Subject: tracked robot chassis, new development

Hello,

We make robotics kits and sell them through dealers to schools and hobbyists. The dealers keep asking for a small tank chassis: two tracks, two electric motors, steered by driving the tracks at different speeds, and sold without electronics. We expect to sell 500 a year.

It has to carry 1.5 kg, battery and electronics included, at 0.6 m/s on a level floor. It should climb a 10° ramp and turn on the spot on vinyl and short carpet. Lessons run for half an hour at a time, indoors and dry. The supply is 12 V, and customers solder on their own leads. Please leave 12 mm of ground clearance between the tracks for cable covers.

Built up, the chassis must stand in a school storage tray 200 mm long, 240 mm wide and 100 mm high. Bare, it may weigh 800 g. Inside we need room for a battery of 75 × 45 × 32 mm. The top must take either a standard servo (body 41 × 20 mm, hanging 28 mm below its ears, screws on 49 × 10 mm) or a micro servo (body 23 × 12.5 mm, screws 28 mm apart). The front needs places for three 8 mm panel lamps or sensors.

Customers build and mend these with hand tools, and dealers stock few spares. A damaged stretch of track must be replaceable without buying a whole track.

We can pay about €70 per kit ex works, motors included. How and where it is made is up to you.

Regards,
Product management

---

**What 2.3 kg asks of two tracks**

At the brief's limits the robot weighs 0.8 + 1.5 = 2.3 kg, or 22.6 N. On a 10° ramp it needs 22.6 × sin 10° = 3.9 N. I add a tenth of the weight for track friction, which makes 6.2 N, or 3.1 N a track.

Turning on the spot drags the tracks sideways. With even pressure over a 120 mm ground run and a friction of 0.5, the moment is 0.5 × 22.6 × 0.12 / 4 = 0.34 N m. Lessons last half an hour, so I judge the ramp and vinyl at the motor's rated torque, not at stall.

My opening budget is 173 × 210 × 83 mm and 630 g, inside the customer's limits.

**Motors end to end across the front**

A bought 33 mm gear motor, 12 V and 18.7:1, gives 0.1 N m rated, 0.35 N m stalled, 350 rpm free and about 250 rpm at rated torque. Each reaches 45.5 mm inward from its mounting face, solder tags included. Side plates 116 mm apart over their outer faces leave 21 mm between the two sets of tags for a soldering iron.

Staggering the motors, one front and one rear, would let the plates close to about 60 mm. The track centres would then be 108 mm apart, and a turn on vinyl would need 0.34 / 0.108 + 1.13 = 4.3 N a track, more than the rated pull. With 164 mm between track centres it needs 3.2 N. The overall width is 210 mm, inside the 240 mm tray.

**Eighteen teeth**

The track pitch is 9.2 mm. Eighteen teeth give a pitch radius of 4.6 / sin 10° = 26.5 mm and 166 mm of travel a turn. The rated pull is 0.1 / 0.0265 = 3.8 N a track, and the speed at that load is 0.166 × 250 / 60 = 0.69 m/s. Twelve teeth, with a pitch radius of 17.8 mm, would leave only 9 mm under the motors, short of the 12 mm asked. Twenty-four would need 0.11 N m on the ramp, over the rating.

**A sprocket that hangs on the motor shaft**

The shaft ends where the inner sprocket disc begins, so it cannot carry the discs itself. A turned 6061 coupling, 11.5 mm round and 32 mm long, extends it through both discs. One milled flat drives them and lets each on in one position only, which lines up the two rows of teeth.

The alternative is an outboard plate with a second bearing. It adds parts to each side and covers the track pins, so the price and the repair both speak against it. Whether the motor allows the overhang isn't shown. A stalled track pulls 0.35 / 0.0265 = 13.2 N, and with a quarter of the weight that makes 14.4 N in the wheel plane. Taken about the shaft's rear pivot, the front bush sees 14.4 × 41.3 / 14.3 = 42 N. The output gear's teeth can add 28 N. Over 5 × 7.3 mm that makes 1.9 MPa. The load falls mostly on the bush's outer edge, so wear there stays open. The maker must state the permitted side load; if it is too low, the outboard bearing is needed.

**Idlers on plain screws**

Two 35 mm idlers a side stand on the ground run, 71.5 and 120.2 mm behind the sprocket. Sprung arms would suit rough ground, but on school floors they only cost money. Each idler is two sheet discs with flanged ball bearings on an M4 × 45 screw.

The nut is tightened to 0.8 N m, about 0.8 / (0.2 × 0.004) = 1000 N. It clamps a collar, both inner rings, a sleeve and a spacer to the side plate. The sleeve leaves the wheel 0.3 mm of end play, so the clamping force bypasses the balls.

At stall the track pulls the rear idler with 2 × 13.2 = 26 N, 24 mm outside the plate: 620 N mm. The rear axle sits in a slot with 5 mm of travel. Adding or removing one link moves it by 4.6 mm, so any track can be set.

**Links, horns and pins**

A one-piece rubber belt has fewer parts, but a tear means buying a whole belt. I choose 42 hinged links a side. That is 42,000 a year, enough to pay for moulds. Acetal runs on steel pins without grease. The links are mirror images, which costs a second mould.

Two horns on each link run between the wheel discs, and the sprocket teeth enter two windows. The sprocket discs are 16 mm apart and the idler discs 19 mm, so the idler rims run partly on the plate outboard of the windows. That land is only 0.9 mm wide. The track can also wander 1.8 mm on the idlers, and one rim then runs over the windows and can dip up to 0.56 mm between knuckles. The rattle is still to be tested; a wider idler rim would cure it.

The pins go in from outside. A knurl grips the outer knuckle, and a neck behind it makes the knurl a barb.

**One sheet from deck to axles**

Each side plate carries the deck, the motor and both idler axles, so one cutting program sets the wheel positions. Its lower rail joins the upper part only ahead of the middle idler. The tray, screwed between the two lower rails, ties them together.

The frame is 1.9 mm 5052 aluminium. Its sheet parts weigh roughly 175 g. In steel they would be about 500 g and break the 800 g limit. With the rear axle fully back, 17 mm of plate height above and below the slot resists the 620 N mm: 620 / (17 × 1.9² / 6) = 61 MPa, against a yield of about 160 MPa.

The deck stands at 85 mm and the tray's top at 23.5 mm, which leaves 59.6 mm between them. A standard servo hangs 28 mm below the deck's top, so 85 - 28 - 23.5 = 33.5 mm remain for the 32 mm battery. A tray at 44.5 mm, with short flanges to the same screws, would leave only 12.5 mm. The low tray has 21.6 mm of air below it. Its flanges rise 33.4 mm to the top of the lower rails and start 4 mm behind the middle axle's washers.

**Made 500 at a time**

At 500 a year and €70, press tools for the frame do not pay. Deck, plates, tray, bracket and wheel discs are laser-cut, and bent where needed. Bends have a 1.9 mm inside radius, and slits beside the side plates' flanges keep them from tearing. The hubs, couplings and axle rings are turned from bar. Pins are cold-headed. Motors, bearings, brass standoffs and M3 and M4 screws are bought.

**Wires, build order and repair**

No wiring is supplied. Leads run from the four solder tags over the tray's front edge and up through a deck window.

The bracket and side plates go on the deck first, while a straight socket still reaches the nuts under the flanges. The tray and motors would block it, so they follow. Then come the sprockets, built on their couplings, the idlers, and last the tracks. The tray's edge leaves 23 mm beside the ends of the middle axle screws, so a flat spanner holds their nuts while the screws are turned from outside.

The flat leaves a disc about 0.8 mm of play each way at the teeth, so both discs are turned against it before the hub screws are tightened.

To mend a track, its pins are punched out at the rear. There they lie 7 to 12 mm behind the side plate's end, clear for a punch.

**Verdicts**

- Payload 1.5 kg: not shown yet. All of it at mid-span on the 27.5 mm land behind the servo window gives 375 / 16.5 = 23 MPa. The 4 mm neck between the two servo cut-outs, if it carried all alone, would see 375 / 2.4 = 156 MPa, almost yield. How the deck shares the load must be worked out, or the neck widened.
- 0.6 m/s: met, 0.69 m/s at rated torque.
- 10° ramp: torque met by calculation, 0.082 of 0.1 N m; the grip of the hard plastic tread is to be tested.
- Turning: met by calculation on vinyl, 0.085 N m. Carpet with a friction of 1 needs 0.14 N m, above rated and below stall, so only short turns; to be tested. A full circle is 3.14 × 0.164 = 0.52 m a track, about a second. Motor heat follows torque squared, and a level run takes only 1.1 × 0.0265 = 0.03 N m, so turns may fill (0.1² - 0.03²) / (0.14² - 0.03²) = 0.49 of the time before the motor heats more than at rated torque. If lessons need more, the motor must be stronger.
- Half-hour lessons, indoors: motor heat and bush wear to be tested.
- 12 V and bare solder tags: met.
- Ground clearance 12 mm: met, 16 mm under the side plates.
- Storage tray: met. Length is 170 to 175 mm over the rear axle's travel, width 210 mm, height 88 mm over the screw heads.
- Mass 800 g: met on an estimate of 720 g, to be weighed. Height and mass exceed my opening budget, and so does the length with the rear axle fully back.
- Battery: met, with 33.5 mm of height under a standard servo and 59.6 mm under the bare deck, over a tray at least 55 mm wide and 87.5 mm long.
- Servos: both fit, in windows of 42.5 × 20.5 mm and 24.5 × 13 mm with holes or slots for their screws, and the battery stays inside with either. Under a standard servo it has 1.5 mm to spare.
- Three 8 mm lamps: met, with three 8.2 mm holes in the front bracket.
- Hand tools and track repair: to be tested. Pulling a barbed pin may spoil the seat in a sound link; if so, the pin must lose its neck.
- Few spares: met for the tracks, with three parts: left link, right link and pin.
- €70: not costed; quotes are needed before release, link moulds included. Laser-cut sheet, fixed axles and the missing outboard bearing serve it.

design.py (build123d, millimetres) builds the pieces and their assembly, and ends with product, the parts list, where each made piece names the folder of its shop programs. Its other words: bodies: what moves as one, the first standing still; joins: how the copies of a body hold; joints: a tree, each at 0 in the pose drawn; loops: pins that close a linkage; couples: gears, screws, belts and cables; order: each copy with the way it comes from, and how far; show: about six seconds of the product at work; carries: the load of its use; yearly: how many are made in a year; spec: the ratings, loads, sizes and flows of such a product; drives: what moves each axis; tools: tool points with their payload; tolerances: datums, sizes and fits that matter, by piece. Part 1 of 2:

FILE: design.py
"""Tracked robot chassis: two gear motors, two link tracks and a frame of aluminium sheet.

x runs from the front (motors) to the rear, y from left to right, z up; the sprocket axis is at x = 0.
"""
import functools
import math

from build123d import *


LEFT, RIGHT = -1, 1
SIDES = {LEFT: "left", RIGHT: "right"}
ON_BASE = (Align.CENTER, Align.CENTER, Align.MIN)
UNDER_TOP = (Align.CENTER, Align.CENTER, Align.MAX)

# Sheet and fasteners
SHEET = 1.9  # the stock gauge for 2 mm
BEND_R = SHEET  # the least for this alloy on the brake
BEND_OUT = BEND_R + SHEET
M3, M4 = 3, 4
M3_CLEAR, M3_CLOSE, M4_CLEAR, M3_CORE, M4_CORE = 3.4, 3.2, 4.5, 2.5, 3.3
THREAD_PITCH = {M3: 0.5, M4: 0.7}
CAP_HEADS = {M3: (5.5, 2.5), M4: (7, 3)}  # ISO 4762: head diameter, key
NUTS = {M3: (5.5, 2.4), M4: (7, 3.2)}  # ISO 4032: across flats, height
SET_SCREW_KEY = 1.5
WASHER_D, WASHER_BORE, WASHER_T = 9, 4.3, 0.8  # ISO 7089 M4
SHORT_SCREW, FRAME_SCREW, HUB_SCREW, CENTRE_SCREW, AXLE_SCREW, SET_SCREW = 6, 8, 10, 12, 45, 4  # lengths

# Track link: x from its own pin to the next, y outward from the wheels' centre plane, z toward the tread
PITCH, LINKS = 9.2, 42
KNUCKLE_R = 1.6
PIN_SEAT, PIN_HOLE = 1.3, 1.4  # in the leading knuckles, which hold the pin, and the trailing ones, which turn on it
KNUCKLE_ROOM, KNUCKLE_GAP = 1.85, 0.25
KNUCKLE_STEP = 4.9
LINK_INNER, LINK_OUTER, FIN_EDGE = -19, 20.5, 23
WEB_T = 1
TREAD = 2.8
GROUSER_FOOT = 3
GROUSER = [(-1, 0), (GROUSER_FOOT, 0), (1.5, TREAD), (-0.8, TREAD)]
GROUSER_SPAN = [(-18.5, 0), (17, 0), (17, KNUCKLE_R), (14.5, TREAD), (-17.5, TREAD), (-18.5, KNUCKLE_R)]
GROOVES = [(-15, -25), (-10, 25), (-5.5, 25), (-0.5, -10), (4.5, -20), (10.5, 35)]  # place, slant
GROOVE_W, GROOVE_DEPTH = 0.5, 0.25
RIB_W, RIB_H, RIB_RISE = 0.8, 1.3, 2.4
BEND_BACK, BEND_IN = 15, 45  # degrees that a hinge allows
SEAT_PLAY = 0.2
HORN_H, HORN_FOOT, HORN_TIP, HORN_LEAN = 5.5, (4.4, 2.2), (2.6, 1), 0.5  # the tip leans inward, so that the outer flank leads the discs in
TOOTH_PLAY = (0.3, 0.6)  # beside a tooth: to the horn, and to the window's outer edge, which the horns keep it off
TREAD_MARK_Y, TREAD_MARK_D = -3, 1.5
EJECTOR_D, EJECTOR_DEPTH = 2.5, 0.1
PIN_D, PIN_L, PIN_HEAD_D, PIN_HEAD_H = 1.2, LINK_OUTER - LINK_INNER, 2.2, 0.5
KNURL_D, KNURL_END = PIN_SEAT + 0.1, 2.5  # over the crests, which alone bite into the outer knuckle
NECK_L = 0.5  # between head and knurl; the knuckle closes in behind the knurl's shoulder, which is a barb

# Wheels
TEETH = 18
TOOTH_ANGLE = 360 / TEETH
PITCH_R = PITCH / 2 / math.sin(math.pi / TEETH)
TOOTH_ROOT, TOOTH_TIP = (24.7, 3), (27.6, 1.4)  # height over the axis, half width
TOOTH_ROOT_R, TOOTH_TIP_R = 1.5, 0.8
SPROCKET_SPOKES, SPROCKET_BOLT_R = 5, 11
SPROCKET_WINDOW = (13.8, 14.2, 20.5, 56, 2)  # inner radius at its ends and middle, outer radius, span, corner
IDLER_D, IDLER_SPOKES, IDLER_BOLT_R = 35, 3, 8
IDLER_WINDOW = (9, 10.2, 14.5, 96, 1.8)
IDLER_HOLE_D, IDLER_HOLE_R = 3, 7.2
SPROCKET_GAP, IDLER_GAP = 16, 19  # between a wheel's discs; the idlers are wider, so that their rims roll on the links' plates beside the windows
STANDOFF_AF = 4.7
HUB_D, HUB_T = 28, 4
HUB_RECESS_D, HUB_RECESS = 13.5, 2.5  # leaves a wall to the countersinks
HUB_SINK_D, HUB_SPARE_D = 7.4, 3
PILOT_D, PILOT_PLAY, PILOT_L, PILOT_DEPTH = 7, 0.08, 2, 2.5  # the hub's spigot and its seat in the coupling
COUPLING_D, COUPLING_L = 11.5, 32
KEY_FLAT, KEY_FLAT_L, DISC_PLAY = 4.75, 21, 0.1  # the coupling's flat, which drives both discs and lines up their teeth; play a side
COUPLING_THREAD_L, SET_SCREW_AT = 12.5, 5
LEAD_IN, SEAT_LEAD_IN = 0.4, 0.3
BEARING_BORE, BEARING_D, BEARING_W = 4, 8, 3  # MF84ZZ
BEARING_FLANGE_D, BEARING_FLANGE_T, INNER_RING_D = 9.2, 0.6, 5.2
AXLE_BORE, NOSE_D, NOSE_L = 4.2, 6, 0.4
COLLAR_D, COLLAR_L = 7.8, 1.2
SPACER_D = 9
SLEEVE_D = 5.5
END_PLAY = 0.3  # of an idler between its bearings' flanges; the bearings slide in their H7 seats, so that the nut loads no balls
SLEEVE_L = IDLER_GAP + 2 * (SHEET + BEARING_FLANGE_T - BEARING_W) + END_PLAY

# Layout
PLATE_OUT = 58
PLATE_IN = PLATE_OUT - SHEET
WHEEL_Y = 82
SPROCKET_FACE, IDLER_FACE = SPROCKET_GAP / 2 + SHEET, IDLER_GAP / 2 + SHEET
COUPLING_START = SPROCKET_FACE - COUPLING_L
SPACER_L = WHEEL_Y - IDLER_FACE - BEARING_FLANGE_T - PLATE_OUT
SPROCKET_Z = TREAD + PITCH_R
ROLLING_R = IDLER_D / 2 + KNUCKLE_R + 0.05  # from an idler's axis to the pins of a straight run
WRAP_R = math.hypot(ROLLING_R, PITCH / 2)  # and to the pins of links that wrap it
AXLE_Z = TREAD + ROLLING_R  # both idlers stand on the ground run
IDLER_AT = {"middle": (71.5, AXLE_Z), "rear": (120.2, AXLE_Z)}
TENSION_SLOT = 5  # more than the 4.6 that one link makes, so that any track can be set
SPROCKET_TURN = {LEFT: -80, RIGHT: 80}
IDLER_TURN = {(LEFT, "middle"): 70, (LEFT, "rear"): 0, (RIGHT, "middle"): 15, (RIGHT, "rear"): 15}

# Gear motor 33GB-520: z along the output shaft from the mounting face, y up
MOTOR_D, MOTOR_OFFSET, MOTOR_WALL = 33, 5, 0.8
GEARBOX_L, CAN_L, CAP_PROUD, CAP_SPIGOT = 16, 21, 2.5, 2
CAN_NOTCH, CAN_NOTCH_ANGLES = 2.5, (65, 115, 245, 295)
STAKE_ANGLES = (45, 135, 225, 315)
CAP_BOSS_D, CAP_BOSS_H = 8, 1.5
TAG_R, TAG_W, TAG_T, TAG_L = 12.5, 2.5, 0.5, 6
TAG_ANGLE = {LEFT: 55, RIGHT: 110}
MOTOR_BOSS_D, MOTOR_BOSS_H, MOTOR_SCREW_R = 9, 2.5, 13
SHAFT_D, SHAFT_L, SHAFT_FLAT, SHAFT_FLAT_L, SHAFT_PLAY = 5, 16, 2, 13, 0.03
# The shaft's end seats on the floor of the coupling's bore: this sets the sprocket in the idlers' plane, clear of the motor's boss
COUPLING_BORE_L = PLATE_IN + SHAFT_L - WHEEL_Y - COUPLING_START
FRONT_PLATE_T, REAR_PLATE_T, BUSH_D = 4.8, 1.2, 7
TIE_D, TIE_R, TIE_ANGLES = 2.5, 13, (205, 335)
SPINDLE_D, RUNNING = 2, 0.04
STAGES = [(0.35, 14, 35), (0.35, 15, 40), (0.4, 15, 42)]  # module, pinion, wheel: 18.7 to 1
STAGE_Z = [(-13.6, -11.6), (-10.8, -8.6), (-8, -5)]  # the wheels' faces
GEAR_END_PLAY, BACKLASH = 0.1, 0.08
MAGNET_BORE, MAGNET_L, MAGNET_SPAN = 23, 14, 130
ROTOR_D, ROTOR_L, WINDING_D, WINDING_END, COMMUTATOR_D, COMMUTATOR_L = 22, 10, 17, 2.5, 5.5, 4
ROTOR_Z = -GEARBOX_L - 9
MOTOR_END = -GEARBOX_L - CAN_L

# Deck: outlines are (x, y) or (x, y, corner radius)
DECK_TOP = 85
DECK_UNDER = DECK_TOP - SHEET
DECK_HALF = [(-14, 4, 1), (-19.5, 4, 0.8), (-19.5, 41, 2), (-1.5, 54.2, 2), (47, 54.2, 2), (49, 47.5, 2), (85.5, 47.5, 2),
             (88.5, 54.2, 2), (118.5, 54.2, 2), (118.5, 7.5, 1), (113, 5, 2)]
DECK_SCREW_X, DECK_SCREW_Y = (7, 37, 100), 51
FRONT_ROW_X, FRONT_HOLE_Y, FRONT_HOLE_D = -13, (21.5, 36.5), 6.2
SERVO_X, SERVO_WINDOW, SERVO_HOLES, SERVO_HOLE_D, SERVO_SLOT = 59.2, (42.5, 20.5), (49, 10), 3.5, (52.5, 3)  # standard servo
MICRO_X, MICRO_WINDOW, MICRO_SLOT = 12.2, (24.5, 13), (33.5, 2.5)  # 9 g servo
REAR_HOLES_X, REAR_HOLES, REAR_HOLE_D = 99, (12.5, 17), 4
REAR_SLOT_AT, REAR_SLOT = (113, 26), (4.5, 26)

# Side plate: outlines are (x, z)
WEB_TOP = DECK_UNDER - 0.5
FLANGES, FLANGE_W = [(1, 46), (85, 117.5)], 12  # the rear flange runs past the last window, so that its slit leaves the tail strong
RELIEF_W, RELIEF_DEPTH = 1.4, 1  # slits beside the bends
FLANGE_ROOT = DECK_UNDER - BEND_OUT
PLATE_TAIL = [(130.5, WEB_TOP, 1.5), (128.5, 73.5, 1.5), (62, 62, 3), (55.5, 55, 4), (59.5, 48.5, 2), (64, 48.5, 2), (68.5, 55, 1.5),
              (103.5, 55, 1.5), (109, 47, 2), (118.5, 46, 2)]
PLATE_KEEL = [(131, 22, 4), (128, 16, 3), (112, 16, 3), (106, 24, 3), (88, 24, 3), (82, 16, 3), (62, 16, 3), (50, 25, 3), (24, 25, 3),
              (14, 16, 3)]
PLATE_NOSE = [(-13.5, 16, 2), (-22, 30, 3), (-24.5, 39.5, 1.5), (-0.5, 50, 1), (10, 70, 2), (2, 78, 2)]
WINDOW_TOP, WINDOW_END = 76.5, 115  # the rear windows keep clear of the bend and its last slit
PLATE_WINDOWS = [[(25.5, 75, 2), (65, 75, 1.5), (59, 64.5, 5), (33, 48, 2), (17.5, 48, 2), (15, 55.5, 2)],
                 [(73.5, WINDOW_TOP, 1.5), (96, WINDOW_TOP, 1.5), (93, 71, 1.5), (67, 66.5, 1.5)],
                 [(100, WINDOW_TOP, 1), (WINDOW_END, WINDOW_TOP, 1), (WINDOW_END - 0.5, 74, 1), (97, 71, 1)]]
TAIL_HOLE, NOSE_HOLE, END_HOLE_D = (124.5, 77.5), (-19.5, 36.5), 4

# Tray
TRAY_TOP, TRAY_FLANGE_TOP, TRAY_FLANGE_X = 23.5, 55, (80, 102)  # low enough for the battery under a standard servo; the flanges clear the middle axle's nuts
TRAY_FRONT, TRAY_TONGUE, TRAY_REAR, TRAY_REAR_HALF = 23.5, 27.5, 111, 50
TRAY_SCREW_X, TRAY_SCREW_Z = (85, 97), 51.2
TRAY_HOLES = [(35, 10.5, 3), (58, 10.5, 3), (93, 20, 5)]  # x, y, diameter, on both sides
TRAY_SLOTS, TRAY_SLOT_W = [(47, 20.5, 26), (92, 38, 14)], 3  # x, y, length

# Sensor bracket
BRACKET_X, BRACKET_W, BRACKET_DROP, BRACKET_LEG, BRACKET_CORNER = -23, 35, 28.5, 15, 3
BRACKET_HOLES, BRACKET_HOLE_D = [(-10, 13), (10, 13), (0, 21.5)], 8.2  # across, down from its top
BRACKET_SCREW_Y = 9.5


def polar(r, angle, about=(0, 0)):
    return about[0] + r * math.cos(math.radians(angle)), about[1] + r * math.sin(math.radians(angle))


def around(count, start=0):
    return [start + 360 * k / count for k in range(count)]


def outline(corners):
    """A face inside straight sides; a corner with a third number is rounded to that radius."""
    points = [Vector(*c[:2]) for c in corners]
    ends = []
    for k, corner in enumerate(corners):
        at, radius = points[k], corner[2] if len(corner) > 2 else 0
        back, on = (points[k - 1] - at).normalized(), (points[(k + 1) % len(points)] - at).normalized()
        half = math.acos(max(-1, min(1, back.dot(on)))) / 2
        run = radius / math.tan(half)
        crown = at + (back + on).normalized() * (radius / math.sin(half) - radius) if radius else None
        ends.append((at + back * run, crown, at + on * run))
    edges = []
    for (start, crown, end), (following, _, _) in zip(ends, ends[1:] + ends[:1]):
        if crown is not None:
            edges.append(Edge.make_three_point_arc(start, crown, end))
        if (following - end).length > 1e-6:
            edges.append(Edge.make_line(end, following))
    face = Face(Wire(edges))
    return face if face.normal_at().Z > 0 else -face


def both_sides(half):
    return [*half, *[(x, -y, *r) for x, y, *r in reversed(half)]]


def flange_section(reach):
    """A right-angle bend and its flange: the web ends at x = 0 and lies on y = 0, the flange rises to y = reach."""
    with BuildSketch() as section:
        with Locations((0, BEND_OUT)):
            Circle(BEND_OUT)
            Circle(BEND_R, mode=Mode.SUBTRACT)
        Rectangle(BEND_OUT, BEND_OUT, align=Align.MIN, mode=Mode.INTERSECT)
        with Locations((BEND_R, BEND_OUT)):
            Rectangle(SHEET, reach - BEND_OUT, align=Align.MIN)
    return section.sketch


# ---------------------------------------------------------------- frame

def deck_blank():
    with BuildSketch() as blank:
        add(outline(both_sides(DECK_HALF)))
        for x, window, slot in ((SERVO_X, SERVO_WINDOW, SERVO_SLOT), (MICRO_X, MICRO_WINDOW, MICRO_SLOT)):
            with Locations((x, 0)):
                RectangleRounded(*window, 1.5, mode=Mode.SUBTRACT)
                SlotOverall(*slot, mode=Mode.SUBTRACT)
        for x, grid, d in ((SERVO_X, SERVO_HOLES, SERVO_HOLE_D), (REAR_HOLES_X, REAR_HOLES, REAR_HOLE_D)):
            with Locations((x, 0)), GridLocations(*grid, 2, 2):
                Circle(d / 2, mode=Mode.SUBTRACT)
        for side in SIDES:
            with Locations(*[(x, side * DECK_SCREW_Y) for x in DECK_SCREW_X], (FRONT_ROW_X, side * BRACKET_SCREW_Y)):
                Circle(M3_CLEAR / 2, mode=Mode.SUBTRACT)
            with Locations(*[(FRONT_ROW_X, side * y) for y in FRONT_HOLE_Y]):
                Circle(FRONT_HOLE_D / 2, mode=Mode.SUBTRACT)
            with Locations((REAR_SLOT_AT[0], side * REAR_SLOT_AT[1])):
                RectangleRounded(*REAR_SLOT, 1.5, mode=Mode.SUBTRACT)
    return blank.sketch


def make_deck():
    with BuildPart() as deck:
        extrude(deck_blank(), SHEET)
    return deck.part


def side_plate_web(flange_end=FLANGE_ROOT):
    """The upright web, with the flanges' tongues reaching up to flange_end."""
    (front0, front1), (rear0, rear1) = FLANGES
    slit, round_end = FLANGE_ROOT - RELIEF_DEPTH, RELIEF_W / 2
    rise = lambda x: [(x, slit, round_end), (x + RELIEF_W, slit, round_end), (x + RELIEF_W, WEB_TOP, 0.5)]
    top = [(front0, flange_end), (front1, flange_end), *rise(front1),
           (rear0 - RELIEF_W, WEB_TOP, 0.5), (rear0 - RELIEF_W, slit, round_end), (rear0, slit, round_end),
           (rear0, flange_end), (rear1, flange_end), *rise(rear1)]
    if flange_end > FLANGE_ROOT:
        top.insert(0, (front0, FLANGE_ROOT))
    with BuildSketch() as web:
        add(outline([*top, *PLATE_TAIL, *PLATE_KEEL, *PLATE_NOSE]))
        for window in PLATE_WINDOWS:
            add(outline(window), mode=Mode.SUBTRACT)
        with Locations(TAIL_HOLE, NOSE_HOLE):
            Circle(END_HOLE_D / 2, mode=Mode.SUBTRACT)
        with Locations((0, SPROCKET_Z)):
            Circle(MOTOR_BOSS_D / 2 + 0.15, mode=Mode.SUBTRACT)
        with Locations(*[(x, SPROCKET_Z + MOTOR_OFFSET) for x in (-MOTOR_SCREW_R, MOTOR_SCREW_R)], *[(x, TRAY_SCREW_Z) for x in TRAY_SCREW_X]):
            Circle(M3_CLEAR / 2, mode=Mode.SUBTRACT)
        with Locations(IDLER_AT["middle"]):
            Circle(M4_CLEAR / 2, mode=Mode.SUBTRACT)
        with Locations(IDLER_AT["rear"]):
            SlotCenterToCenter(TENSION_SLOT, M4_CLEAR, mode=Mode.SUBTRACT)
    return web.sketch


@functools.cache
def make_side_plate_right():
    """The outer face lies on z = 0, and the flanges turn inward, to +z."""
    with BuildPart() as plate:
        extrude(side_plate_web(), SHEET)
        for x0, x1 in FLANGES:
            extrude(Plane.YZ.offset(x0) * Pos(FLANGE_ROOT, 0) * flange_section(FLANGE_W), x1 - x0)
        with BuildSketch(Plane.XZ.offset(-DECK_UNDER)):
            with Locations(*[(x, PLATE_OUT - DECK_SCREW_Y) for x in DECK_SCREW_X]):
                Circle(M3_CLEAR / 2)
        extrude(amount=SHEET, mode=Mode.SUBTRACT)
    return plate.part


def make_side_plate_left():
    with BuildPart() as plate:
        add(mirror(make_side_plate_right(), Plane.XY, mode=Mode.PRIVATE))
    return plate.part


def tray_floor(flange_end=PLATE_IN - BEND_OUT):
    x0, x1 = TRAY_FLANGE_X
    with BuildSketch() as floor:
        add(outline(both_sides([(TRAY_FRONT, TRAY_TONGUE, 2), (x0, TRAY_TONGUE, 1.5), (x0, flange_end), (x1, flange_end),
                                (x1, TRAY_REAR_HALF, 1), (TRAY_REAR, TRAY_REAR_HALF, 2)])))
        for side in SIDES:
            for x, y, d in TRAY_HOLES:
                with Locations((x, side * y)):
                    Circle(d / 2, mode=Mode.SUBTRACT)
            for x, y, length in TRAY_SLOTS:
                with Locations((x, side * y)):
                    SlotOverall(length, TRAY_SLOT_W, mode=Mode.SUBTRACT)
    return floor.sketch


TRAY_UNDER = TRAY_TOP - SHEET


def make_tray():
    x0, x1 = TRAY_FLANGE_X
    with BuildPart() as tray:
        extrude(tray_floor(), SHEET)
        flange = extrude(Plane.YZ.offset(x0) * Pos(PLATE_IN - BEND_OUT, 0) * flange_section(TRAY_FLANGE_TOP - TRAY_UNDER), x1 - x0)
        mirror(flange, Plane.XZ)
        with BuildSketch(Plane.XZ):
            with Locations(*[(x, TRAY_SCREW_Z - TRAY_UNDER) for x in TRAY_SCREW_X]):
                Circle(M3_CLEAR / 2)
        extrude(amount=PLATE_IN, both=True, mode=Mode.SUBTRACT)
    return tray.part


def bracket_face(flange_end=-BEND_OUT):
    """The hanging face; its top edge, under the deck, is y = 0."""
    half = BRACKET_W / 2
    with BuildSketch() as face:
        add(outline([(-half, flange_end), (-half, -BRACKET_DROP, BRACKET_CORNER), (half, -BRACKET_DROP, BRACKET_CORNER), (half, flange_end)]))
        with Locations(*[(x, -down) for x, down in BRACKET_HOLES]):
            Circle(BRACKET_HOLE_D / 2, mode=Mode.SUBTRACT)
    return face.sketch


def make_sensor_bracket():
    with BuildPart() as bracket:
        extrude(bracket_face(), SHEET)
        extrude(Plane.YZ * Pos(-BEND_OUT, 0) * flange_section(BRACKET_LEG), BRACKET_W / 2, both=True)
        with BuildSketch(Plane.XZ):
            with Locations(*[(side * BRACKET_SCREW_Y, FRONT_ROW_X - BRACKET_X) for side in SIDES]):
                Circle(M3_CLEAR / 2)
        extrude(amount=SHEET, mode=Mode.SUBTRACT)
    return bracket.part


# ---------------------------------------------------------------- wheels

def spoke_window(inner_end, inner_middle, outer, span, corner):
    with BuildSketch() as window:
        with BuildLine():
            inside = ThreePointArc(polar(inner_end, -span / 2), (inner_middle, 0), polar(inner_end, span / 2))
            outside = CenterArc((0, 0), outer, -span / 2, span)
            Line(inside @ 0, outside @ 0)
            Line(inside @ 1, outside @ 1)
        make_face()
        fillet(window.vertices(), corner)
    return window.sketch


def keyed_bore():
    """A disc's bore, with the coupling's flat on +x, in line with a tooth and a screw."""
    with BuildSketch() as bore:
        Circle(COUPLING_D / 2 + DISC_PLAY)
        with Locations((KEY_FLAT + DISC_PLAY, 0)):
            Rectangle(COUPLING_D, COUPLING_D, align=(Align.MIN, Align.CENTER), mode=Mode.SUBTRACT)
    return bore.sketch


def sprocket_blank():
    tooth = [(*TOOTH_ROOT, -1, TOOTH_ROOT_R), (*TOOTH_TIP, -1, TOOTH_TIP_R), (*TOOTH_TIP, 1, TOOTH_TIP_R), (*TOOTH_ROOT, 1, TOOTH_ROOT_R)]
    with BuildSketch() as blank:
        add(outline([(*polar(way * half, a + 90, polar(height, a)), r) for a in around(TEETH) for height, half, way, r in tooth]))
        add(keyed_bore(), mode=Mode.SUBTRACT)
        with PolarLocations(SPROCKET_BOLT_R, SPROCKET_SPOKES):
            Circle(M3_CLOSE / 2, mode=Mode.SUBTRACT)
        window = spoke_window(*SPROCKET_WINDOW)
        with PolarLocations(0, SPROCKET_SPOKES, 180 / SPROCKET_SPOKES):
            add(window, mode=Mode.SUBTRACT)
    return blank.sketch


def make_sprocket_disc():
    with BuildPart() as disc:
        extrude(sprocket_blank(), SHEET)
    return disc.part


def idler_blank(bore=BEARING_D):
    with BuildSketch() as blank:
        Circle(IDLER_D / 2)
        Circle(bore / 2, mode=Mode.SUBTRACT)
        with PolarLocations(IDLER_BOLT_R, IDLER_SPOKES):
            Circle(M3_CLEAR / 2, mode=Mode.SUBTRACT)
        with PolarLocations(IDLER_HOLE_R, IDLER_SPOKES, 180 / IDLER_SPOKES):
            Circle(IDLER_HOLE_D / 2, mode=Mode.SUBTRACT)
        window = spoke_window(*IDLER_WINDOW)
        with PolarLocations(0, IDLER_SPOKES, 180 / IDLER_SPOKES):
            add(window, mode=Mode.SUBTRACT)
    return blank.sketch


def make_idler_disc():
    """The bearing enters from the top."""
    with BuildPart() as disc:
        extrude(idler_blank(), SHEET)
        with Locations((0, 0, SHEET)):
            CounterSinkHole(BEARING_D / 2, BEARING_D / 2 + SEAT_LEAD_IN, counter_sink_angle=90)
    return disc.part


def make_sprocket_hub():
    """The flange lies on the outer disc and on the coupling's end at z = 0; the spigot centres it in the coupling."""
    with BuildPart() as hub:
        Cylinder(HUB_D / 2, HUB_T, align=ON_BASE)
        Cylinder((PILOT_D - PILOT_PLAY) / 2, PILOT_L, align=UNDER_TOP)
        rims = hub.edges().filter_by(GeomType.CIRCLE).sort_by(Axis.Z)
        chamfer([rims[0], rims[-1]], LEAD_IN)
        with Locations((0, 0, HUB_T)):
            CounterBoreHole(M4_CLEAR / 2, HUB_RECESS_D / 2, HUB_RECESS)
            with PolarLocations(SPROCKET_BOLT_R, SPROCKET_SPOKES):
                Hole(M3_CLEAR / 2, HUB_T)
            with PolarLocations(SPROCKET_BOLT_R, SPROCKET_SPOKES, 180 / SPROCKET_SPOKES):
                CounterSinkHole(HUB_SPARE_D / 2, HUB_SINK_D / 2, HUB_T, 90)
    return hub.part


def make_coupling():
    """The motor shaft enters at z = 0; the set screw and the flat for the discs stand on +x."""
    with BuildPart() as coupling:
        Cylinder(COUPLING_D / 2, COUPLING_L, align=ON_BASE)
        chamfer(coupling.edges().filter_by(GeomType.CIRCLE), LEAD_IN)
        with BuildSketch(Plane.XZ):
            bore, core, thread, seat = SHAFT_D / 2, M4_CORE / 2, COUPLING_L - COUPLING_THREAD_L, COUPLING_L - PILOT_DEPTH
            Polygon((0, 0), (bore + LEAD_IN, 0), (bore, LEAD_IN), (bore, COUPLING_BORE_L), (core, COUPLING_BORE_L), (core, thread),
                    (M4 / 2, thread), (M4 / 2, seat), (PILOT_D / 2, seat), (PILOT_D / 2, COUPLING_L - SEAT_LEAD_IN),
                    (PILOT_D / 2 + SEAT_LEAD_IN, COUPLING_L), (0, COUPLING_L), align=None)
        revolve(axis=Axis.Z, mode=Mode.SUBTRACT)
        with Locations((KEY_FLAT, 0, COUPLING_L)):
            Box(COUPLING_D, COUPLING_D, KEY_FLAT_L, align=(Align.MIN, Align.CENTER, Align.MAX), mode=Mode.SUBTRACT)
        with BuildSketch(Plane.YZ):
            with Locations((0, SET_SCREW_AT)):
                Circle(M3 / 2)
        extrude(amount=COUPLING_D, mode=Mode.SUBTRACT)
    return coupling.part


def nosed_ring(d, length):
    """A distance ring on the axle, whose nose at the top bears on a bearing's inner ring only."""
    with BuildPart() as ring:
        Cylinder(d / 2, length - NOSE_L, align=ON_BASE)
        Cylinder(NOSE_D / 2, length, align=ON_BASE)
        Hole(AXLE_BORE / 2)
    return ring.part


def make_axle_spacer():
    return nosed_ring(SPACER_D, SPACER_L)


def make_axle_collar():
    return nosed_ring(COLLAR_D, COLLAR_L)


def make_bearing_sleeve():
    with BuildPart() as sleeve:
        Cylinder(SLEEVE_D / 2, SLEEVE_L, align=ON_BASE)
        Hole(AXLE_BORE / 2)
    return sleeve.part


# ---------------------------------------------------------------- track

TAIL_Y = [k * KNUCKLE_STEP for k in (-3, -1, 1, 3)]
WINDOW_INNER, WINDOW_OUTER = SPROCKET_GAP / 2 - TOOTH_PLAY[0], SPROCKET_FACE + TOOTH_PLAY[1]
HORN_Y = WINDOW_INNER - HORN_FOOT[1] / 2
TAIL_W = KNUCKLE_STEP - KNUCKLE_GAP
SLOT_W = KNUCKLE_STEP + KNUCKLE_GAP
PLATE_END, FIN_ROOT = PITCH - KNUCKLE_ROOM, TAIL_Y[-1] + SLOT_W / 2


def across(y):
    """A plane for the link's side profile (x, z), from which it is extruded inward."""
    return Plane.XZ.offset(-y)


def link_pockets():
    """The hollows between the ribs on the tread side."""
    with BuildSketch() as pockets:
        with Locations(*[(GROUSER_FOOT + 0.2, y) for y in (*TAIL_Y, 0)]):
            Rectangle(PLATE_END - GROUSER_FOOT - RIB_W, TAIL_W - 2 * RIB_W, align=(Align.MIN, Align.CENTER))
        with Locations((PITCH / 2, (FIN_ROOT + FIN_EDGE) / 2)):
            Rectangle(PLATE_END - KNUCKLE_ROOM - 2 * RIB_W, FIN_EDGE - FIN_ROOT - 2 * RIB_W)
    return pockets.sketch


@functools.cache
def link_body():
    """The right link before its pin holes."""
    with BuildPart() as link:
        # grouser, with sloping ends
        with BuildSketch(across(LINK_OUTER)):
            Polygon(*GROUSER, align=None)
        extrude(amount=LINK_OUTER - LINK_INNER)
        with BuildSketch(Plane.YZ):
            Polygon(*GROUSER_SPAN, align=None)
        extrude(amount=PITCH, both=True, mode=Mode.INTERSECT)
        # leading knuckles and the plate that the wheels roll on
        with BuildSketch(across(LINK_OUTER)):
            Circle(KNUCKLE_R)
            Rectangle(PLATE_END, KNUCKLE_R, align=(Align.MIN, Align.MAX))
        extrude(amount=LINK_OUTER - LINK_INNER)
        # outer fin
        with BuildSketch():
            with Locations((KNUCKLE_ROOM, FIN_ROOT)):
                Rectangle(PLATE_END - KNUCKLE_ROOM, FIN_EDGE - FIN_ROOT, align=Align.MIN)
        extrude(amount=-KNUCKLE_R)
        extrude(link_pockets(), WEB_T - KNUCKLE_R, mode=Mode.SUBTRACT)
        for y in TAIL_Y:
            # trailing knuckle, between two ribs that sweep up to the grouser
            with BuildSketch(across(y + TAIL_W / 2)):
                with Locations((PITCH, 0)):
                    Circle(KNUCKLE_R)
                    Rectangle(KNUCKLE_ROOM, KNUCKLE_R, align=Align.MAX)
            extrude(amount=TAIL_W)
            with BuildSketch(across(y + TAIL_W / 2), across(y - TAIL_W / 2 + RIB_W)):
                Polygon((KNUCKLE_R, 0), (PITCH, 0), (PITCH, RIB_H), (PITCH / 2, RIB_H), (KNUCKLE_R, RIB_RISE), align=None)
            extrude(amount=RIB_W)
            # room under the grouser for the trailing knuckle of the link ahead
            with BuildSketch(across(y + SLOT_W / 2)):
                Circle(KNUCKLE_ROOM)
                Rectangle(2 * KNUCKLE_ROOM, KNUCKLE_ROOM, align=(Align.CENTER, Align.MAX))
            extrude(amount=SLOT_W, mode=Mode.SUBTRACT)
        for side in SIDES:
            # window for a sprocket tooth, which drives on the round of the knuckle; the plate outboard of it carries an idler's rim
            with BuildSketch(across(side * (WINDOW_INNER + WINDOW_OUTER) / 2)):
                with Locations((0, -KNUCKLE_R)):
                    Rectangle(PITCH, KNUCKLE_R, align=Align.MIN)
                with Locations((KNUCKLE_R, 0)):
                    Rectangle(PITCH, TREAD, align=Align.MIN)
                Circle(KNUCKLE_R, mode=Mode.SUBTRACT)
            extrude(amount=(WINDOW_OUTER - WINDOW_INNER) / 2, both=True, mode=Mode.SUBTRACT)
            # guide horn, whose flank runs flush into the window
            for y, z, size in ((HORN_Y, -KNUCKLE_R, HORN_FOOT), (HORN_Y - HORN_LEAN, -KNUCKLE_R - HORN_H, HORN_TIP)):
                with BuildSketch(Plane((PITCH / 2, side * y, z))):
                    Rectangle(*size)
            loft(ruled=True)
            # ejector pad
            with Locations((PITCH / 2, side * (TAIL_Y[-1] + RIB_W), -KNUCKLE_R)):
                Cylinder(EJECTOR_D / 2, EJECTOR_DEPTH, align=ON_BASE, mode=Mode.SUBTRACT)
        for y, slant in GROOVES:
            with Locations(Location((0.5, y, TREAD), (0, 0, slant))):
                Box(4, GROOVE_W, GROOVE_DEPTH, align=UNDER_TOP, mode=Mode.SUBTRACT)
        with Locations(((GROUSER[2][0] + GROUSER[3][0]) / 2, TREAD_MARK_Y, TREAD)):
            Cylinder(TREAD_MARK_D / 2, GROOVE_DEPTH, align=UNDER_TOP, mode=Mode.SUBTRACT)
    return link.part


def link_holes():
    """The trailing hole is set in by its play, so that a track under pull has the sprocket's pitch."""
    with BuildSketch(Plane.XZ) as holes:
        Circle(PIN_SEAT / 2)
        with Locations((PITCH - (PIN_HOLE - PIN_D) / 2, 0)):
            Circle(PIN_HOLE / 2)
    return holes.sketch


@functools.cache
def make_track_link_right():
    with BuildPart() as link:
        add(link_body())
        extrude(link_holes(), FIN_EDGE, both=True, mode=Mode.SUBTRACT)
    return link.part


def make_track_link_left():
    with BuildPart() as link:
        add(mirror(make_track_link_right(), Plane.XZ, mode=Mode.PRIVATE))
    return link.part


def pin_profile():
    """(radius, z) as headed, from the tip to the head, which bears on the link at z = 0."""
    return [(0, -PIN_L), (PIN_D / 2 - 0.2, -PIN_L), (PIN_D / 2, 0.3 - PIN_L), (PIN_D / 2, -KNURL_END - 0.4), (KNURL_D / 2, -KNURL_END), (KNURL_D / 2, 0),
            (PIN_HEAD_D / 2, 0), (PIN_HEAD_D / 2, PIN_HEAD_H - 0.2), (PIN_HEAD_D / 2 - 0.2, PIN_HEAD_H), (0, PIN_HEAD_H)]


def make_track_pin():
    with BuildPart() as pin:
        with BuildSketch(Plane.XZ):
            Polygon(*pin_profile(), align=None)
            with Locations((PIN_D / 2, 0)):
                Rectangle(KNURL_D, NECK_L, align=(Align.MIN, Align.MAX), mode=Mode.SUBTRACT)
        revolve(axis=Axis.Z)
    return pin.part


SEATING, LEAVING = 76, 270  # where the track meets the sprocket and leaves it
RUN_ON = 8  # a link stays flat under the rear idler until its pin is so far past the axle
LIFTING, LIFT_R = math.degrees(math.atan2(-ROLLING_R, RUN_ON)), math.hypot(ROLLING_R, RUN_ON)


def pin_line(u, sag):
    """The line of the pins: round the sprocket (u from 0 to 1), along the floor, round the rear idler, and back along the top (3 to 4)."""
    stretch, t = int(u) % 4, u % 1
    front = lambda f: polar(PITCH_R, SEATING + (LEAVING - SEATING) * f, (0, SPROCKET_Z))
    rear = lambda f: polar(WRAP_R + (LIFT_R - WRAP_R) * (1 - f) ** 4, LIFTING + (90 - LIFTING) * f, IDLER_AT["rear"])
    if stretch in (0, 2):
        return rear(t) if stretch else front(t)
    (x0, z0), (x1, z1), dip = (front(1), rear(0), 0) if stretch == 1 else (rear(1), front(0), sag)
    return x0 + (x1 - x0) * t, z0 + (z1 - z0) * t - 4 * dip * t * (1 - t)


def solve(too_small, low, high):
    for _ in range(24):
        middle = (low + high) / 2
        low, high = (middle, high) if too_small(middle) else (low, middle)
    return low


@functools.cache
def track_pins(turn=0):
    """(x, z) of each pin, the first from the top of the sprocket, once this has turned forward by so many degrees."""
    if turn >= TOOTH_ANGLE:
        pins = track_pins(turn - TOOTH_ANGLE)
        return pins[1:] + pins[:1]

    def walk(sag):
        steps = [(90 + turn - SEATING) / (LEAVING - SEATING)]
        for _ in range(LINKS):
            last = pin_line(steps[-1], sag)
            steps.append(solve(lambda u: math.dist(pin_line(u, sag), last) < PITCH, steps[-1], steps[-1] + 0.2))
        return steps

    closing = solve(lambda sag: (steps := walk(sag))[-1] > steps[0] + 4, 0, PITCH)  # the sag that takes up the slack
    return [pin_line(u, closing) for u in walk(closing)[:-1]]


def track_bends(turn=0):
    """Degrees by which each link is bent inward from the one behind it; the first lies on the sprocket."""
    pins = track_pins(turn)
    headings = [math.degrees(math.atan2(b[1] - a[1], b[0] - a[0])) for a, b in zip(pins, pins[1:] + pins[:1])]
    return [(b - a + 180) % 360 - 180 for a, b in zip(headings[:1] + headings, headings)]


# ---------------------------------------------------------------- gear motor, bought as a unit

MOTOR_AXIS = (0, MOTOR_OFFSET)
CENTRES = [m * (pinion + wheel) / 2 for m, pinion, wheel in STAGES]
SECOND_AXIS = polar(CENTRES[2], 64)


def first_axis():
    reach = math.dist(MOTOR_AXIS, SECOND_AXIS)
    toward = math.atan2(SECOND_AXIS[1] - MOTOR_OFFSET, SECOND_AXIS[0])
    opening = math.acos((CENTRES[0] ** 2 + reach ** 2 - CENTRES[1] ** 2) / (2 * CENTRES[0] * reach))
    return polar(CENTRES[0], math.degrees(toward + opening), MOTOR_AXIS)


GEAR_AXES = [MOTOR_AXIS, first_axis(), SECOND_AXIS, (0, 0)]
GEAR_FLOOR, GEAR_ROOF = REAR_PLATE_T - GEARBOX_L, -FRONT_PLATE_T
SHELL_R = MOTOR_D / 2 - MOTOR_WALL


def gear_turns(output):
    """The angles at which armature, first gear, second gear and output shaft mesh."""
    turns = [output]
    for (_, pinion, wheel), here, there in zip(STAGES[::-1], GEAR_AXES[::-1], GEAR_AXES[-2::-1]):
        line = math.degrees(math.atan2(there[1] - here[1], there[0] - here[0]))
        turns.append(line + 180 - 180 / pinion + (line - turns[-1]) * wheel / pinion)
    return turns[::-1]


def spur_teeth(module, teeth):
    """20 degree involute teeth, the first on +x."""
    pressure = math.radians(20)
    pitch = module * teeth / 2
    base, root, tip = pitch * math.cos(pressure), pitch - 1.25 * module, pitch + module
    involute = lambda a: math.tan(a) - a
    half = lambda r: math.degrees((math.pi * module - BACKLASH) / (4 * pitch) + involute(pressure) - involute(math.acos(min(base / r, 1))))
    radii = [root, *([base] if base > root + 0.05 else []), pitch, pitch + module / 2, tip]
    return outline([polar(r, a + way * half(r)) for a in around(teeth) for way in (-1, 1) for r in radii[::-way]])


def make_gearbox_housing():
    """Front plate with its boss, the shell, the rear plate and the two screws that tie them."""
    with BuildPart() as housing:
        with Locations(MOTOR_AXIS):
            Cylinder(MOTOR_D / 2 - 0.2, GEARBOX_L, align=UNDER_TOP)
            with Locations((0, 0, GEAR_ROOF)):
                Cylinder(SHELL_R, GEAR_ROOF - GEAR_FLOOR, align=UNDER_TOP, mode=Mode.SUBTRACT)
            with PolarLocations(MOTOR_SCREW_R, 2):
                Cylinder(M3 / 2, FRONT_PLATE_T, align=UNDER_TOP, mode=Mode.SUBTRACT)
            for angle in STAKE_ANGLES:
                with PolarLocations(MOTOR_D / 2, 1, angle):
                    Box(2.4, 4, 1.5, align=UNDER_TOP, mode=Mode.SUBTRACT)
        with Locations(*[polar(TIE_R, a, MOTOR_AXIS) for a in TIE_ANGLES]):
            Cylinder(TIE_D / 2, GEARBOX_L, align=UNDER_TOP)
        with Locations(*GEAR_AXES[1:3]):
            Cylinder(SPINDLE_D / 2, GEARBOX_L, align=UNDER_TOP)  # the compound gears' axle pins
        Cylinder(MOTOR_BOSS_D / 2, MOTOR_BOSS_H, align=ON_BASE)
        Cylinder(BUSH_D / 2, 2 * FRONT_PLATE_T, mode=Mode.SUBTRACT)
        Hole((SPINDLE_D + RUNNING) / 2)
        with Locations((*MOTOR_AXIS, GEAR_FLOOR)):
            Cylinder(3.5, REAR_PLATE_T, align=UNDER_TOP, mode=Mode.SUBTRACT)
    return housing.part


def make_output_bush():
    with BuildPart() as bush:
        with Locations((0, 0, MOTOR_BOSS_H)):
            Cylinder(BUSH_D / 2, MOTOR_BOSS_H + FRONT_PLATE_T, align=UNDER_TOP)
        Hole((SHAFT_D + RUNNING) / 2)
    return bush.part


def make_output_shaft():
    (module, _, wheel), (z0, z1) = STAGES[2], STAGE_Z[2]
    with BuildPart() as shaft:
        with Locations((0, 0, z0)):
            Cylinder((SHAFT_D - SHAFT_PLAY) / 2, SHAFT_L - z0, align=ON_BASE)
            Cylinder(SPINDLE_D / 2, GEARBOX_L + z0 - GEAR_END_PLAY, align=UNDER_TOP)
        chamfer(shaft.edges().sort_by(Axis.Z)[-1], LEAD_IN)
        extrude(Pos(0, 0, z0) * spur_teeth(module, wheel), z1 - z0)
        with Locations((SHAFT_FLAT, 0, SHAFT_L)):
            Box(SHAFT_D, SHAFT_D, SHAFT_FLAT_L, align=(Align.MIN, Align.CENTER, Align.MAX), mode=Mode.SUBTRACT)
    return shaft.part


def compound_gear(stage):
    """The wheel of one stage and the pinion of the next, on a hub that fills the room between the plates."""
    (z0, z1), top = STAGE_Z[stage], STAGE_Z[stage + 1][1] + GEAR_END_PLAY
    with BuildPart() as gear:
        with Locations((0, 0, GEAR_FLOOR + GEAR_END_PLAY)):
            Cylinder(1.6, GEAR_ROOF - GEAR_FLOOR - 2 * GEAR_END_PLAY, align=ON_BASE)
        extrude(Pos(0, 0, z0) * spur_teeth(STAGES[stage][0], STAGES[stage][2]), z1 - z0)
        extrude(Pos(0, 0, z1) * spur_teeth(*STAGES[stage + 1][:2]), top - z1)
        Hole((SPINDLE_D + RUNNING) / 2, GEARBOX_L)
    return gear.part


def make_first_gear():
    return compound_gear(0)


def make_second_gear():
    return compound_gear(1)


def make_motor_can():
    with BuildPart() as can:
        with Locations((0, 0, -GEARBOX_L)):
            Cylinder(MOTOR_D / 2, CAN_L, align=UNDER_TOP)
        fillet(can.edges().sort_by(Axis.Z)[-1], 1)
        with Locations((0, 0, MOTOR_END)):
            Cylinder(SHELL_R, CAN_L - MOTOR_WALL, align=ON_BASE, mode=Mode.SUBTRACT)
            for angle in CAN_NOTCH_ANGLES:
                with PolarLocations(SHELL_R, 1, angle):
                    Box(CAN_NOTCH, CAN_NOTCH, CAP_SPIGOT - 0.4, align=ON_BASE, mode=Mode.SUBTRACT)
        with Locations((0, 0, -GEARBOX_L)):
            Cylinder(3.5, REAR_PLATE_T, align=ON_BASE)  # bearing boss, which centres it in the gearbox
        Hole((SPINDLE_D + RUNNING) / 2, GEARBOX_L + CAN_L)
    return can.part


def make_motor_magnet():
    with BuildPart() as magnet:
        with BuildSketch(Plane.XZ):
            with Locations((MAGNET_BORE / 2, ROTOR_Z)):
                Rectangle(SHELL_R - MAGNET_BORE / 2, MAGNET_L, align=(Align.MIN, Align.CENTER))
        revolve(axis=Axis.Z, revolution_arc=MAGNET_SPAN)
    return magnet.part


def make_armature():
    with BuildPart() as armature:
        with BuildSketch(Plane.XY.offset(ROTOR_Z)):
            Circle(ROTOR_D / 2)
            with PolarLocations(ROTOR_D / 2, 3):
                Rectangle(ROTOR_D - WINDING_D, 2, mode=Mode.SUBTRACT)
        extrude(amount=ROTOR_L / 2, both=True)
        with Locations((0, 0, ROTOR_Z)):
            Cylinder(WINDING_D / 2 - 0.5, ROTOR_L + 2 * WINDING_END)
        with Locations((0, 0, ROTOR_Z - ROTOR_L / 2 - WINDING_END)):
            Cylinder(COMMUTATOR_D / 2, COMMUTATOR_L, align=UNDER_TOP)
        with Locations((0, 0, STAGE_Z[0][1])):
            Cylinder(SPINDLE_D / 2, STAGE_Z[0][1] - MOTOR_END + CAP_PROUD, align=UNDER_TOP)
        extrude(Pos(0, 0, GEAR_FLOOR + GEAR_END_PLAY) * spur_teeth(*STAGES[0][:2]), STAGE_Z[0][1] - GEAR_FLOOR)
    return armature.part


def make_motor_end_cap():
    face = MOTOR_END - CAP_PROUD
    with BuildPart() as cap:
        with Locations((0, 0, face)):
            Cylinder(SHELL_R, CAP_PROUD + CAP_SPIGOT, align=ON_BASE)
            Cylinder(CAP_BOSS_D / 2, CAP_BOSS_H, align=UNDER_TOP)
        fillet(cap.edges().filter_by(GeomType.CIRCLE).group_by(Axis.Z)[0], 0.8)
        with Locations((0, 0, MOTOR_END)):
            for angle in CAN_NOTCH_ANGLES:
                with PolarLocations(SHELL_R, 1, angle):
                    Box(2 * MOTOR_WALL - 0.2, CAN_NOTCH, CAP_SPIGOT - 0.4, align=ON_BASE)  # lugs in the can's notches
            Cylinder(SHELL_R - 1.5, CAP_SPIGOT, align=ON_BASE, mode=Mode.SUBTRACT)
            Cylinder((SPINDLE_D + RUNNING) / 2, CAP_PROUD + GEAR_END_PLAY, align=UNDER_TOP, mode=Mode.SUBTRACT)
            with PolarLocations(TAG_R, 2):
                Box(TAG_T, TAG_W, CAP_PROUD, align=UNDER_TOP, mode=Mode.SUBTRACT)
    return cap.part


def make_motor_terminal():
    """Solder tag, and inside the cap its arm with the brush on the commutator."""
    brush = COMMUTATOR_D / 2 + RUNNING
    with BuildPart() as terminal:
        with BuildSketch(Plane.YZ.offset(TAG_R)):
            with Locations((0, MOTOR_END)):
                Rectangle(TAG_W, CAP_PROUD + TAG_L, align=(Align.CENTER, Align.MAX))
            with Locations((0, MOTOR_END - CAP_PROUD - TAG_L + 1.5)):
                Circle(0.6, mode=Mode.SUBTRACT)
        extrude(amount=TAG_T / 2, both=True)
        with Locations((brush, 0, MOTOR_END)):
            Box(TAG_R + TAG_T / 2 - brush, TAG_T, CAP_SPIGOT, align=(Align.MIN, Align.CENTER, Align.MIN))
            Box(3, TAG_W, CAP_SPIGOT, align=(Align.MIN, Align.CENTER, Align.MIN))
    return terminal.part


# ---------------------------------------------------------------- standard parts

def hexagon(across_flats):
    return outline([polar(across_flats / math.sqrt(3), a) for a in around(6)])


def cap_screw(d, length):
    head, key = CAP_HEADS[d]
    with BuildPart() as screw:
        Cylinder(head / 2, d, align=ON_BASE)
        Cylinder(d / 2, length, align=UNDER_TOP)
        rims = screw.edges().filter_by(GeomType.CIRCLE).sort_by(Axis.Z)
        chamfer([rims[0], rims[-1]], 0.1 * d)
        extrude(Pos(0, 0, d) * hexagon(key), -0.55 * d, mode=Mode.SUBTRACT)
    return screw.part


def make_set_screw():
    with BuildPart() as screw:
        Cylinder(M3 / 2, SET_SCREW, align=UNDER_TOP)
        chamfer(screw.edges().filter_by(GeomType.CIRCLE).sort_by(Axis.Z)[0], 0.5)
        extrude(hexagon(SET_SCREW_KEY), -SET_SCREW_KEY, mode=Mode.SUBTRACT)
    return screw.part


def hexagon_nut(d, across_flats, height):
    with BuildPart() as nut:
        Cylinder(0.59 * across_flats, height, align=ON_BASE)
        chamfer(nut.edges().filter_by(GeomType.CIRCLE), 0.08 * across_flats)
        extrude(hexagon(across_flats), height, mode=Mode.INTERSECT)
        Hole(d / 2)
    return nut.part


def make_washer():
    with BuildPart() as washer:
        Cylinder(WASHER_D / 2, WASHER_T, align=ON_BASE)
        Hole(WASHER_BORE / 2)
    return washer.part


def make_bearing_outer_ring():
    """The flange's underside is z = 0."""
    with BuildPart() as ring:
        Cylinder(BEARING_FLANGE_D / 2, BEARING_FLANGE_T, align=ON_BASE)
        Cylinder(BEARING_D / 2, BEARING_W - BEARING_FLANGE_T, align=UNDER_TOP)
        Hole(INNER_RING_D / 2 + 0.05)
        with Locations((0, 0, BEARING_FLANGE_T), (0, 0, BEARING_FLANGE_T - BEARING_W)):
            Cylinder(BEARING_D / 2 - 0.6, 0.5, mode=Mode.SUBTRACT)  # the shields lie below the faces
    return ring.part


def make_bearing_inner_ring():
    with BuildPart() as ring:
        with Locations((0, 0, BEARING_FLANGE_T)):
            Cylinder(INNER_RING_D / 2, BEARING_W, align=UNDER_TOP)
        Hole(BEARING_BORE / 2)
    return ring.part


# ---------------------------------------------------------------- places

OVER = Rot(180, 0, 0)
IDLERS = list(IDLER_TURN)


def outward(side, x, y, z):
    """A frame on one side of the robot: z points outward, y up."""
    return Plane((x, side * y, z), x_dir=(-side, 0, 0), z_dir=(0, side, 0)).location


def motor_at(side, axis=(0, 0), turn=0):
    return outward(side, 0, PLATE_IN, SPROCKET_Z) * Pos(*axis) * Rot(0, 0, turn)


def gear_at(side, k):
    return motor_at(side, GEAR_AXES[k], gear_turns(SPROCKET_TURN[side])[k])


def sprocket_at(side):
    return outward(side, 0, WHEEL_Y, SPROCKET_Z) * Rot(0, 0, SPROCKET_TURN[side])


def idler_at(side, which):
    x, z = IDLER_AT[which]
    return outward(side, x, WHEEL_Y, z) * Rot(0, 0, IDLER_TURN[side, which])


def spokes(radius, count):
    return [Rot(0, 0, a) * Pos(radius, 0) for a in around(count)]


def link_places(side):
    pins = track_pins()
    places = []
    for (x, z), (next_x, next_z) in zip(pins, pins[1:] + pins[:1]):
        along = Vector(x - next_x, 0, z - next_z).normalized()
        places.append(Plane((next_x, side * WHEEL_Y, next_z), x_dir=along, z_dir=(-along.Z, 0, along.X)).location)
    return places

if __name__ == "__main__":
    m3_short, m3_frame, m3_hub = (cap_screw(M3, length) for length in (SHORT_SCREW, FRAME_SCREW, HUB_SCREW))
    m4_centre, m4_axle, set_screw = cap_screw(M4, CENTRE_SCREW), cap_screw(M4, AXLE_SCREW), make_set_screw()
    nut, axle_nut, washer = hexagon_nut(M3, *NUTS[M3]), hexagon_nut(M4, *NUTS[M4]), make_washer()
    sprocket_standoff, idler_standoff = (hexagon_nut(M3, STANDOFF_AF, gap) for gap in (SPROCKET_GAP, IDLER_GAP))
    sprocket_disc, idler_disc, hub, coupling = make_sprocket_disc(), make_idler_disc(), make_sprocket_hub(), make_coupling()
    spacer, collar, sleeve = make_axle_spacer(), make_axle_collar(), make_bearing_sleeve()
    outer_ring, inner_ring = make_bearing_outer_ring(), make_bearing_inner_ring()
    housing, bush, can, magnet = make_gearbox_housing(), make_output_bush(), make_motor_can(), make_motor_magnet()
    end_cap, terminal = make_motor_end_cap(), make_motor_terminal()
    armature, first_gear, second_gear, shaft = make_armature(), make_first_gear(), make_second_gear(), make_output_shaft()
    left_link, right_link, pin = make_track_link_left(), make_track_link_right(), make_track_pin()

    upright = Rot(90, 0, 0)
    deck_screws = [*[Pos(x, side * DECK_SCREW_Y, DECK_TOP) for side in SIDES for x in DECK_SCREW_X],
                   *[Pos(FRONT_ROW_X, side * BRACKET_SCREW_Y, DECK_TOP) for side in SIDES]]
    tray_screws = [outward(side, x, PLATE_OUT, TRAY_SCREW_Z) for side in SIDES for x in TRAY_SCREW_X]
    frame_screws = deck_screws + tray_screws
    sprockets, idlers = [sprocket_at(side) for side in SIDES], [idler_at(*idler) for idler in IDLERS]
    sprocket_spokes = [wheel * spoke for wheel in sprockets for spoke in spokes(SPROCKET_BOLT_R, SPROCKET_SPOKES)]
    idler_spokes = [wheel * spoke for wheel in idlers for spoke in spokes(IDLER_BOLT_R, IDLER_SPOKES)]
    faces = [OVER * Pos(0, 0, IDLER_FACE), Pos(0, 0, IDLER_FACE)]  # an idler's inner and outer face
    bearings = [faces[0], faces[1] * Pos(0, 0, END_PLAY)]
    axle_head = IDLER_FACE + END_PLAY + BEARING_FLANGE_T + COLLAR_L
    motors = [motor_at(side, MOTOR_AXIS, TAG_ANGLE[side]) for side in SIDES]

    assembly = Compound(children=[
        Pos(0, 0, DECK_UNDER) * make_deck(),  # Deck-1
        Pos(0, -PLATE_OUT, 0) * upright * make_side_plate_left(),  # Side plate left-1
        Pos(0, PLATE_OUT, 0) * upright * make_side_plate_right(),  # Side plate right-1
        Pos(0, 0, TRAY_UNDER) * make_tray(),  # Tray-1
        Plane.YZ.location * Pos(0, DECK_UNDER, BRACKET_X) * make_sensor_bracket(),  # Sensor bracket-1
        *[place * m3_frame for place in frame_screws],  # Frame screw
        *[place * OVER * Pos(0, 0, 2 * SHEET) * nut for place in frame_screws],  # Frame nut
        *[motor_at(side) * housing for side in SIDES],  # Gearbox housing
        *[motor_at(side) * bush for side in SIDES],  # Output bush
        *[place * can for place in motors],  # Motor can
        *[place * Rot(0, 0, a - MAGNET_SPAN / 2) * magnet for place in motors for a in around(2)],  # Motor magnet
        *[place * end_cap for place in motors],  # Motor end cap
        *[place * Rot(0, 0, a) * terminal for place in motors for a in around(2)],  # Motor terminal
        *[gear_at(side, 0) * armature for side in SIDES],  # Armature
        *[gear_at(side, 1) * first_gear for side in SIDES],  # First gear
        *[gear_at(side, 2) * second_gear for side in SIDES],  # Second gear
        *[gear_at(side, 3) * shaft for side in SIDES],  # Output shaft
        *[motor_at(side, MOTOR_AXIS, a) * Pos(MOTOR_SCREW_R, 0, SHEET) * m3_short for side in SIDES for a in around(2)],  # Motor screw
        *[wheel * Pos(0, 0, COUPLING_START) * coupling for wheel in sprockets],  # Coupling
        *[wheel * Pos(SHAFT_FLAT + SET_SCREW, 0, COUPLING_START + SET_SCREW_AT) * Rot(0, 90, 0) * set_screw for wheel in sprockets],  # Set screw
        *[wheel * Pos(0, 0, z) * sprocket_disc for wheel in sprockets for z in (-SPROCKET_FACE, SPROCKET_GAP / 2)],  # Sprocket disc
        *[wheel * Pos(0, 0, SPROCKET_FACE) * hub for wheel in sprockets],  # Sprocket hub
        *[spoke * Pos(0, 0, SPROCKET_FACE + HUB_T) * m3_hub for spoke in sprocket_spokes],  # Hub screw
        *[wheel * Pos(0, 0, SPROCKET_FACE + HUB_T - HUB_RECESS) * m4_centre for wheel in sprockets],  # Centre screw
        *[spoke * Pos(0, 0, -SPROCKET_GAP / 2) * Rot(0, 0, 30) * sprocket_standoff for spoke in sprocket_spokes],  # Sprocket standoff
        *[spoke * Pos(0, 0, -IDLER_GAP / 2) * Rot(0, 0, 30) * idler_standoff for spoke in idler_spokes],  # Idler standoff
        *[spoke * OVER * Pos(0, 0, SPROCKET_FACE) * m3_short for spoke in sprocket_spokes],  # Wheel screw
        *[spoke * face * m3_short for face in faces for spoke in idler_spokes],  # Wheel screw
        *[wheel * face * Pos(0, 0, -SHEET) * idler_disc for wheel in idlers for face in faces],  # Idler disc
        *[wheel * place * outer_ring for wheel in idlers for place in bearings],  # Bearing outer ring
        *[wheel * place * inner_ring for wheel in idlers for place in bearings],  # Bearing inner ring
        *[wheel * Pos(0, 0, (END_PLAY - SLEEVE_L) / 2) * sleeve for wheel in idlers],  # Bearing sleeve
        *[wheel * Pos(0, 0, PLATE_OUT - WHEEL_Y) * spacer for wheel in idlers],  # Axle spacer
        *[wheel * Pos(0, 0, axle_head) * OVER * collar for wheel in idlers],  # Axle collar
        *[wheel * Pos(0, 0, axle_head) * m4_axle for wheel in idlers],  # Axle screw
        *[wheel * Pos(0, 0, PLATE_IN - WHEEL_Y) * OVER * washer for wheel in idlers],  # Axle washer
        *[wheel * Pos(0, 0, PLATE_IN - WHEEL_Y - WASHER_T) * OVER * axle_nut for wheel in idlers],  # Axle nut
        *[place * left_link for place in link_places(LEFT)],  # Track link left
        *[place * right_link for place in link_places(RIGHT)],  # Track link right
        *[outward(side, x, WHEEL_Y + LINK_OUTER, z) * pin for side in SIDES for x, z in track_pins()[1:] + track_pins()[:1]],  # Track pin
    ])


# ---------------------------------------------------------------- product

def copies(name, group, each=1, after=0):
    """The copies of a piece that belong to one side or one wheel, counted from 0."""
    return [f"{name}-{after + group * each + k + 1}" for k in range(each)]


def put(names, way, travel):
    return {"put": names, "from": way, "travel": travel}


def made(folder, material, finish, **more):
    return {"folder": folder, "material": material, "finish": finish, **more}


def thread(male, d, start, end):
    return {"male": male, "d": d, "pitch": THREAD_PITCH[d], "from": start, "to": end}


# Every screw and nut goes on with medium thread lock. The set screws take 0.5 N m, the centre screws 1.2 N m, and the axle nuts 0.8 N m:
# their threads run free, so this clamps with 1000 N, twice what holds an axle square against a stalled motor
def screw_entry(d, length):
    return {"bought": f"ISO4762 M{d}x{length}", "finish": "blackened steel"}


def standoff_entry(length):
    return {"bought": f"hexagon standoff M3 x {length}, female-female, {STANDOFF_AF} across flats, brass", "material": "brass", "finish": "brass",
            "threads": [thread(False, M3, [0, 0, 0], [0, 0, length])]}


def motor_part(material, finish, grams, **more):
    return {"bought": "gear motor 33GB-520, brushed, 12 V, 350 rpm, 0.1 N m, spur gearbox 18.7:1", "material": material, "finish": finish,
            "grams": grams, **more}


PAYLOAD_KG = 1.5
SHEET_ALLOY, BAR_ALLOY, SATIN = "aluminium 5052-H32", "aluminium 6061-T6", "aluminium"
PIN_STEEL, LINK_PLASTIC = "cold-heading steel C10C", "acetal (POM)"
BEARING = "flanged ball bearing MF84ZZ, 4 x 8 x 3"
MOTOR_FIXED = [("Gearbox housing", 1), ("Output bush", 1), ("Motor can", 1), ("Motor magnet", 2), ("Motor end cap", 1), ("Motor terminal", 2)]
TRAIN = ["Armature", "First gear", "Second gear", "Output shaft"]
SPROCKET_STANDOFFS, IDLER_STANDOFFS = 2 * SPROCKET_SPOKES, 4 * IDLER_SPOKES
UP, DOWN, ALONG_Y = [0, 0, 1], [0, 0, -1], [0, 1, 0]

bodies, joints, joins, couples, loops, drives = {"frame": []}, [], [], [], [], []
# The deck and the side plates are joined first, while a straight socket reaches every nut under the flanges
order = [{"put": ["Deck-1"]}, put(["Sensor bracket-1"], DOWN, 10), put(copies("Frame screw", 0, 2, 6), UP, 15), put(copies("Frame nut", 0, 2, 6), DOWN, 60)]
tray_steps = [put(["Tray-1"], DOWN, 45)]
wheel_steps, track_steps = [], []
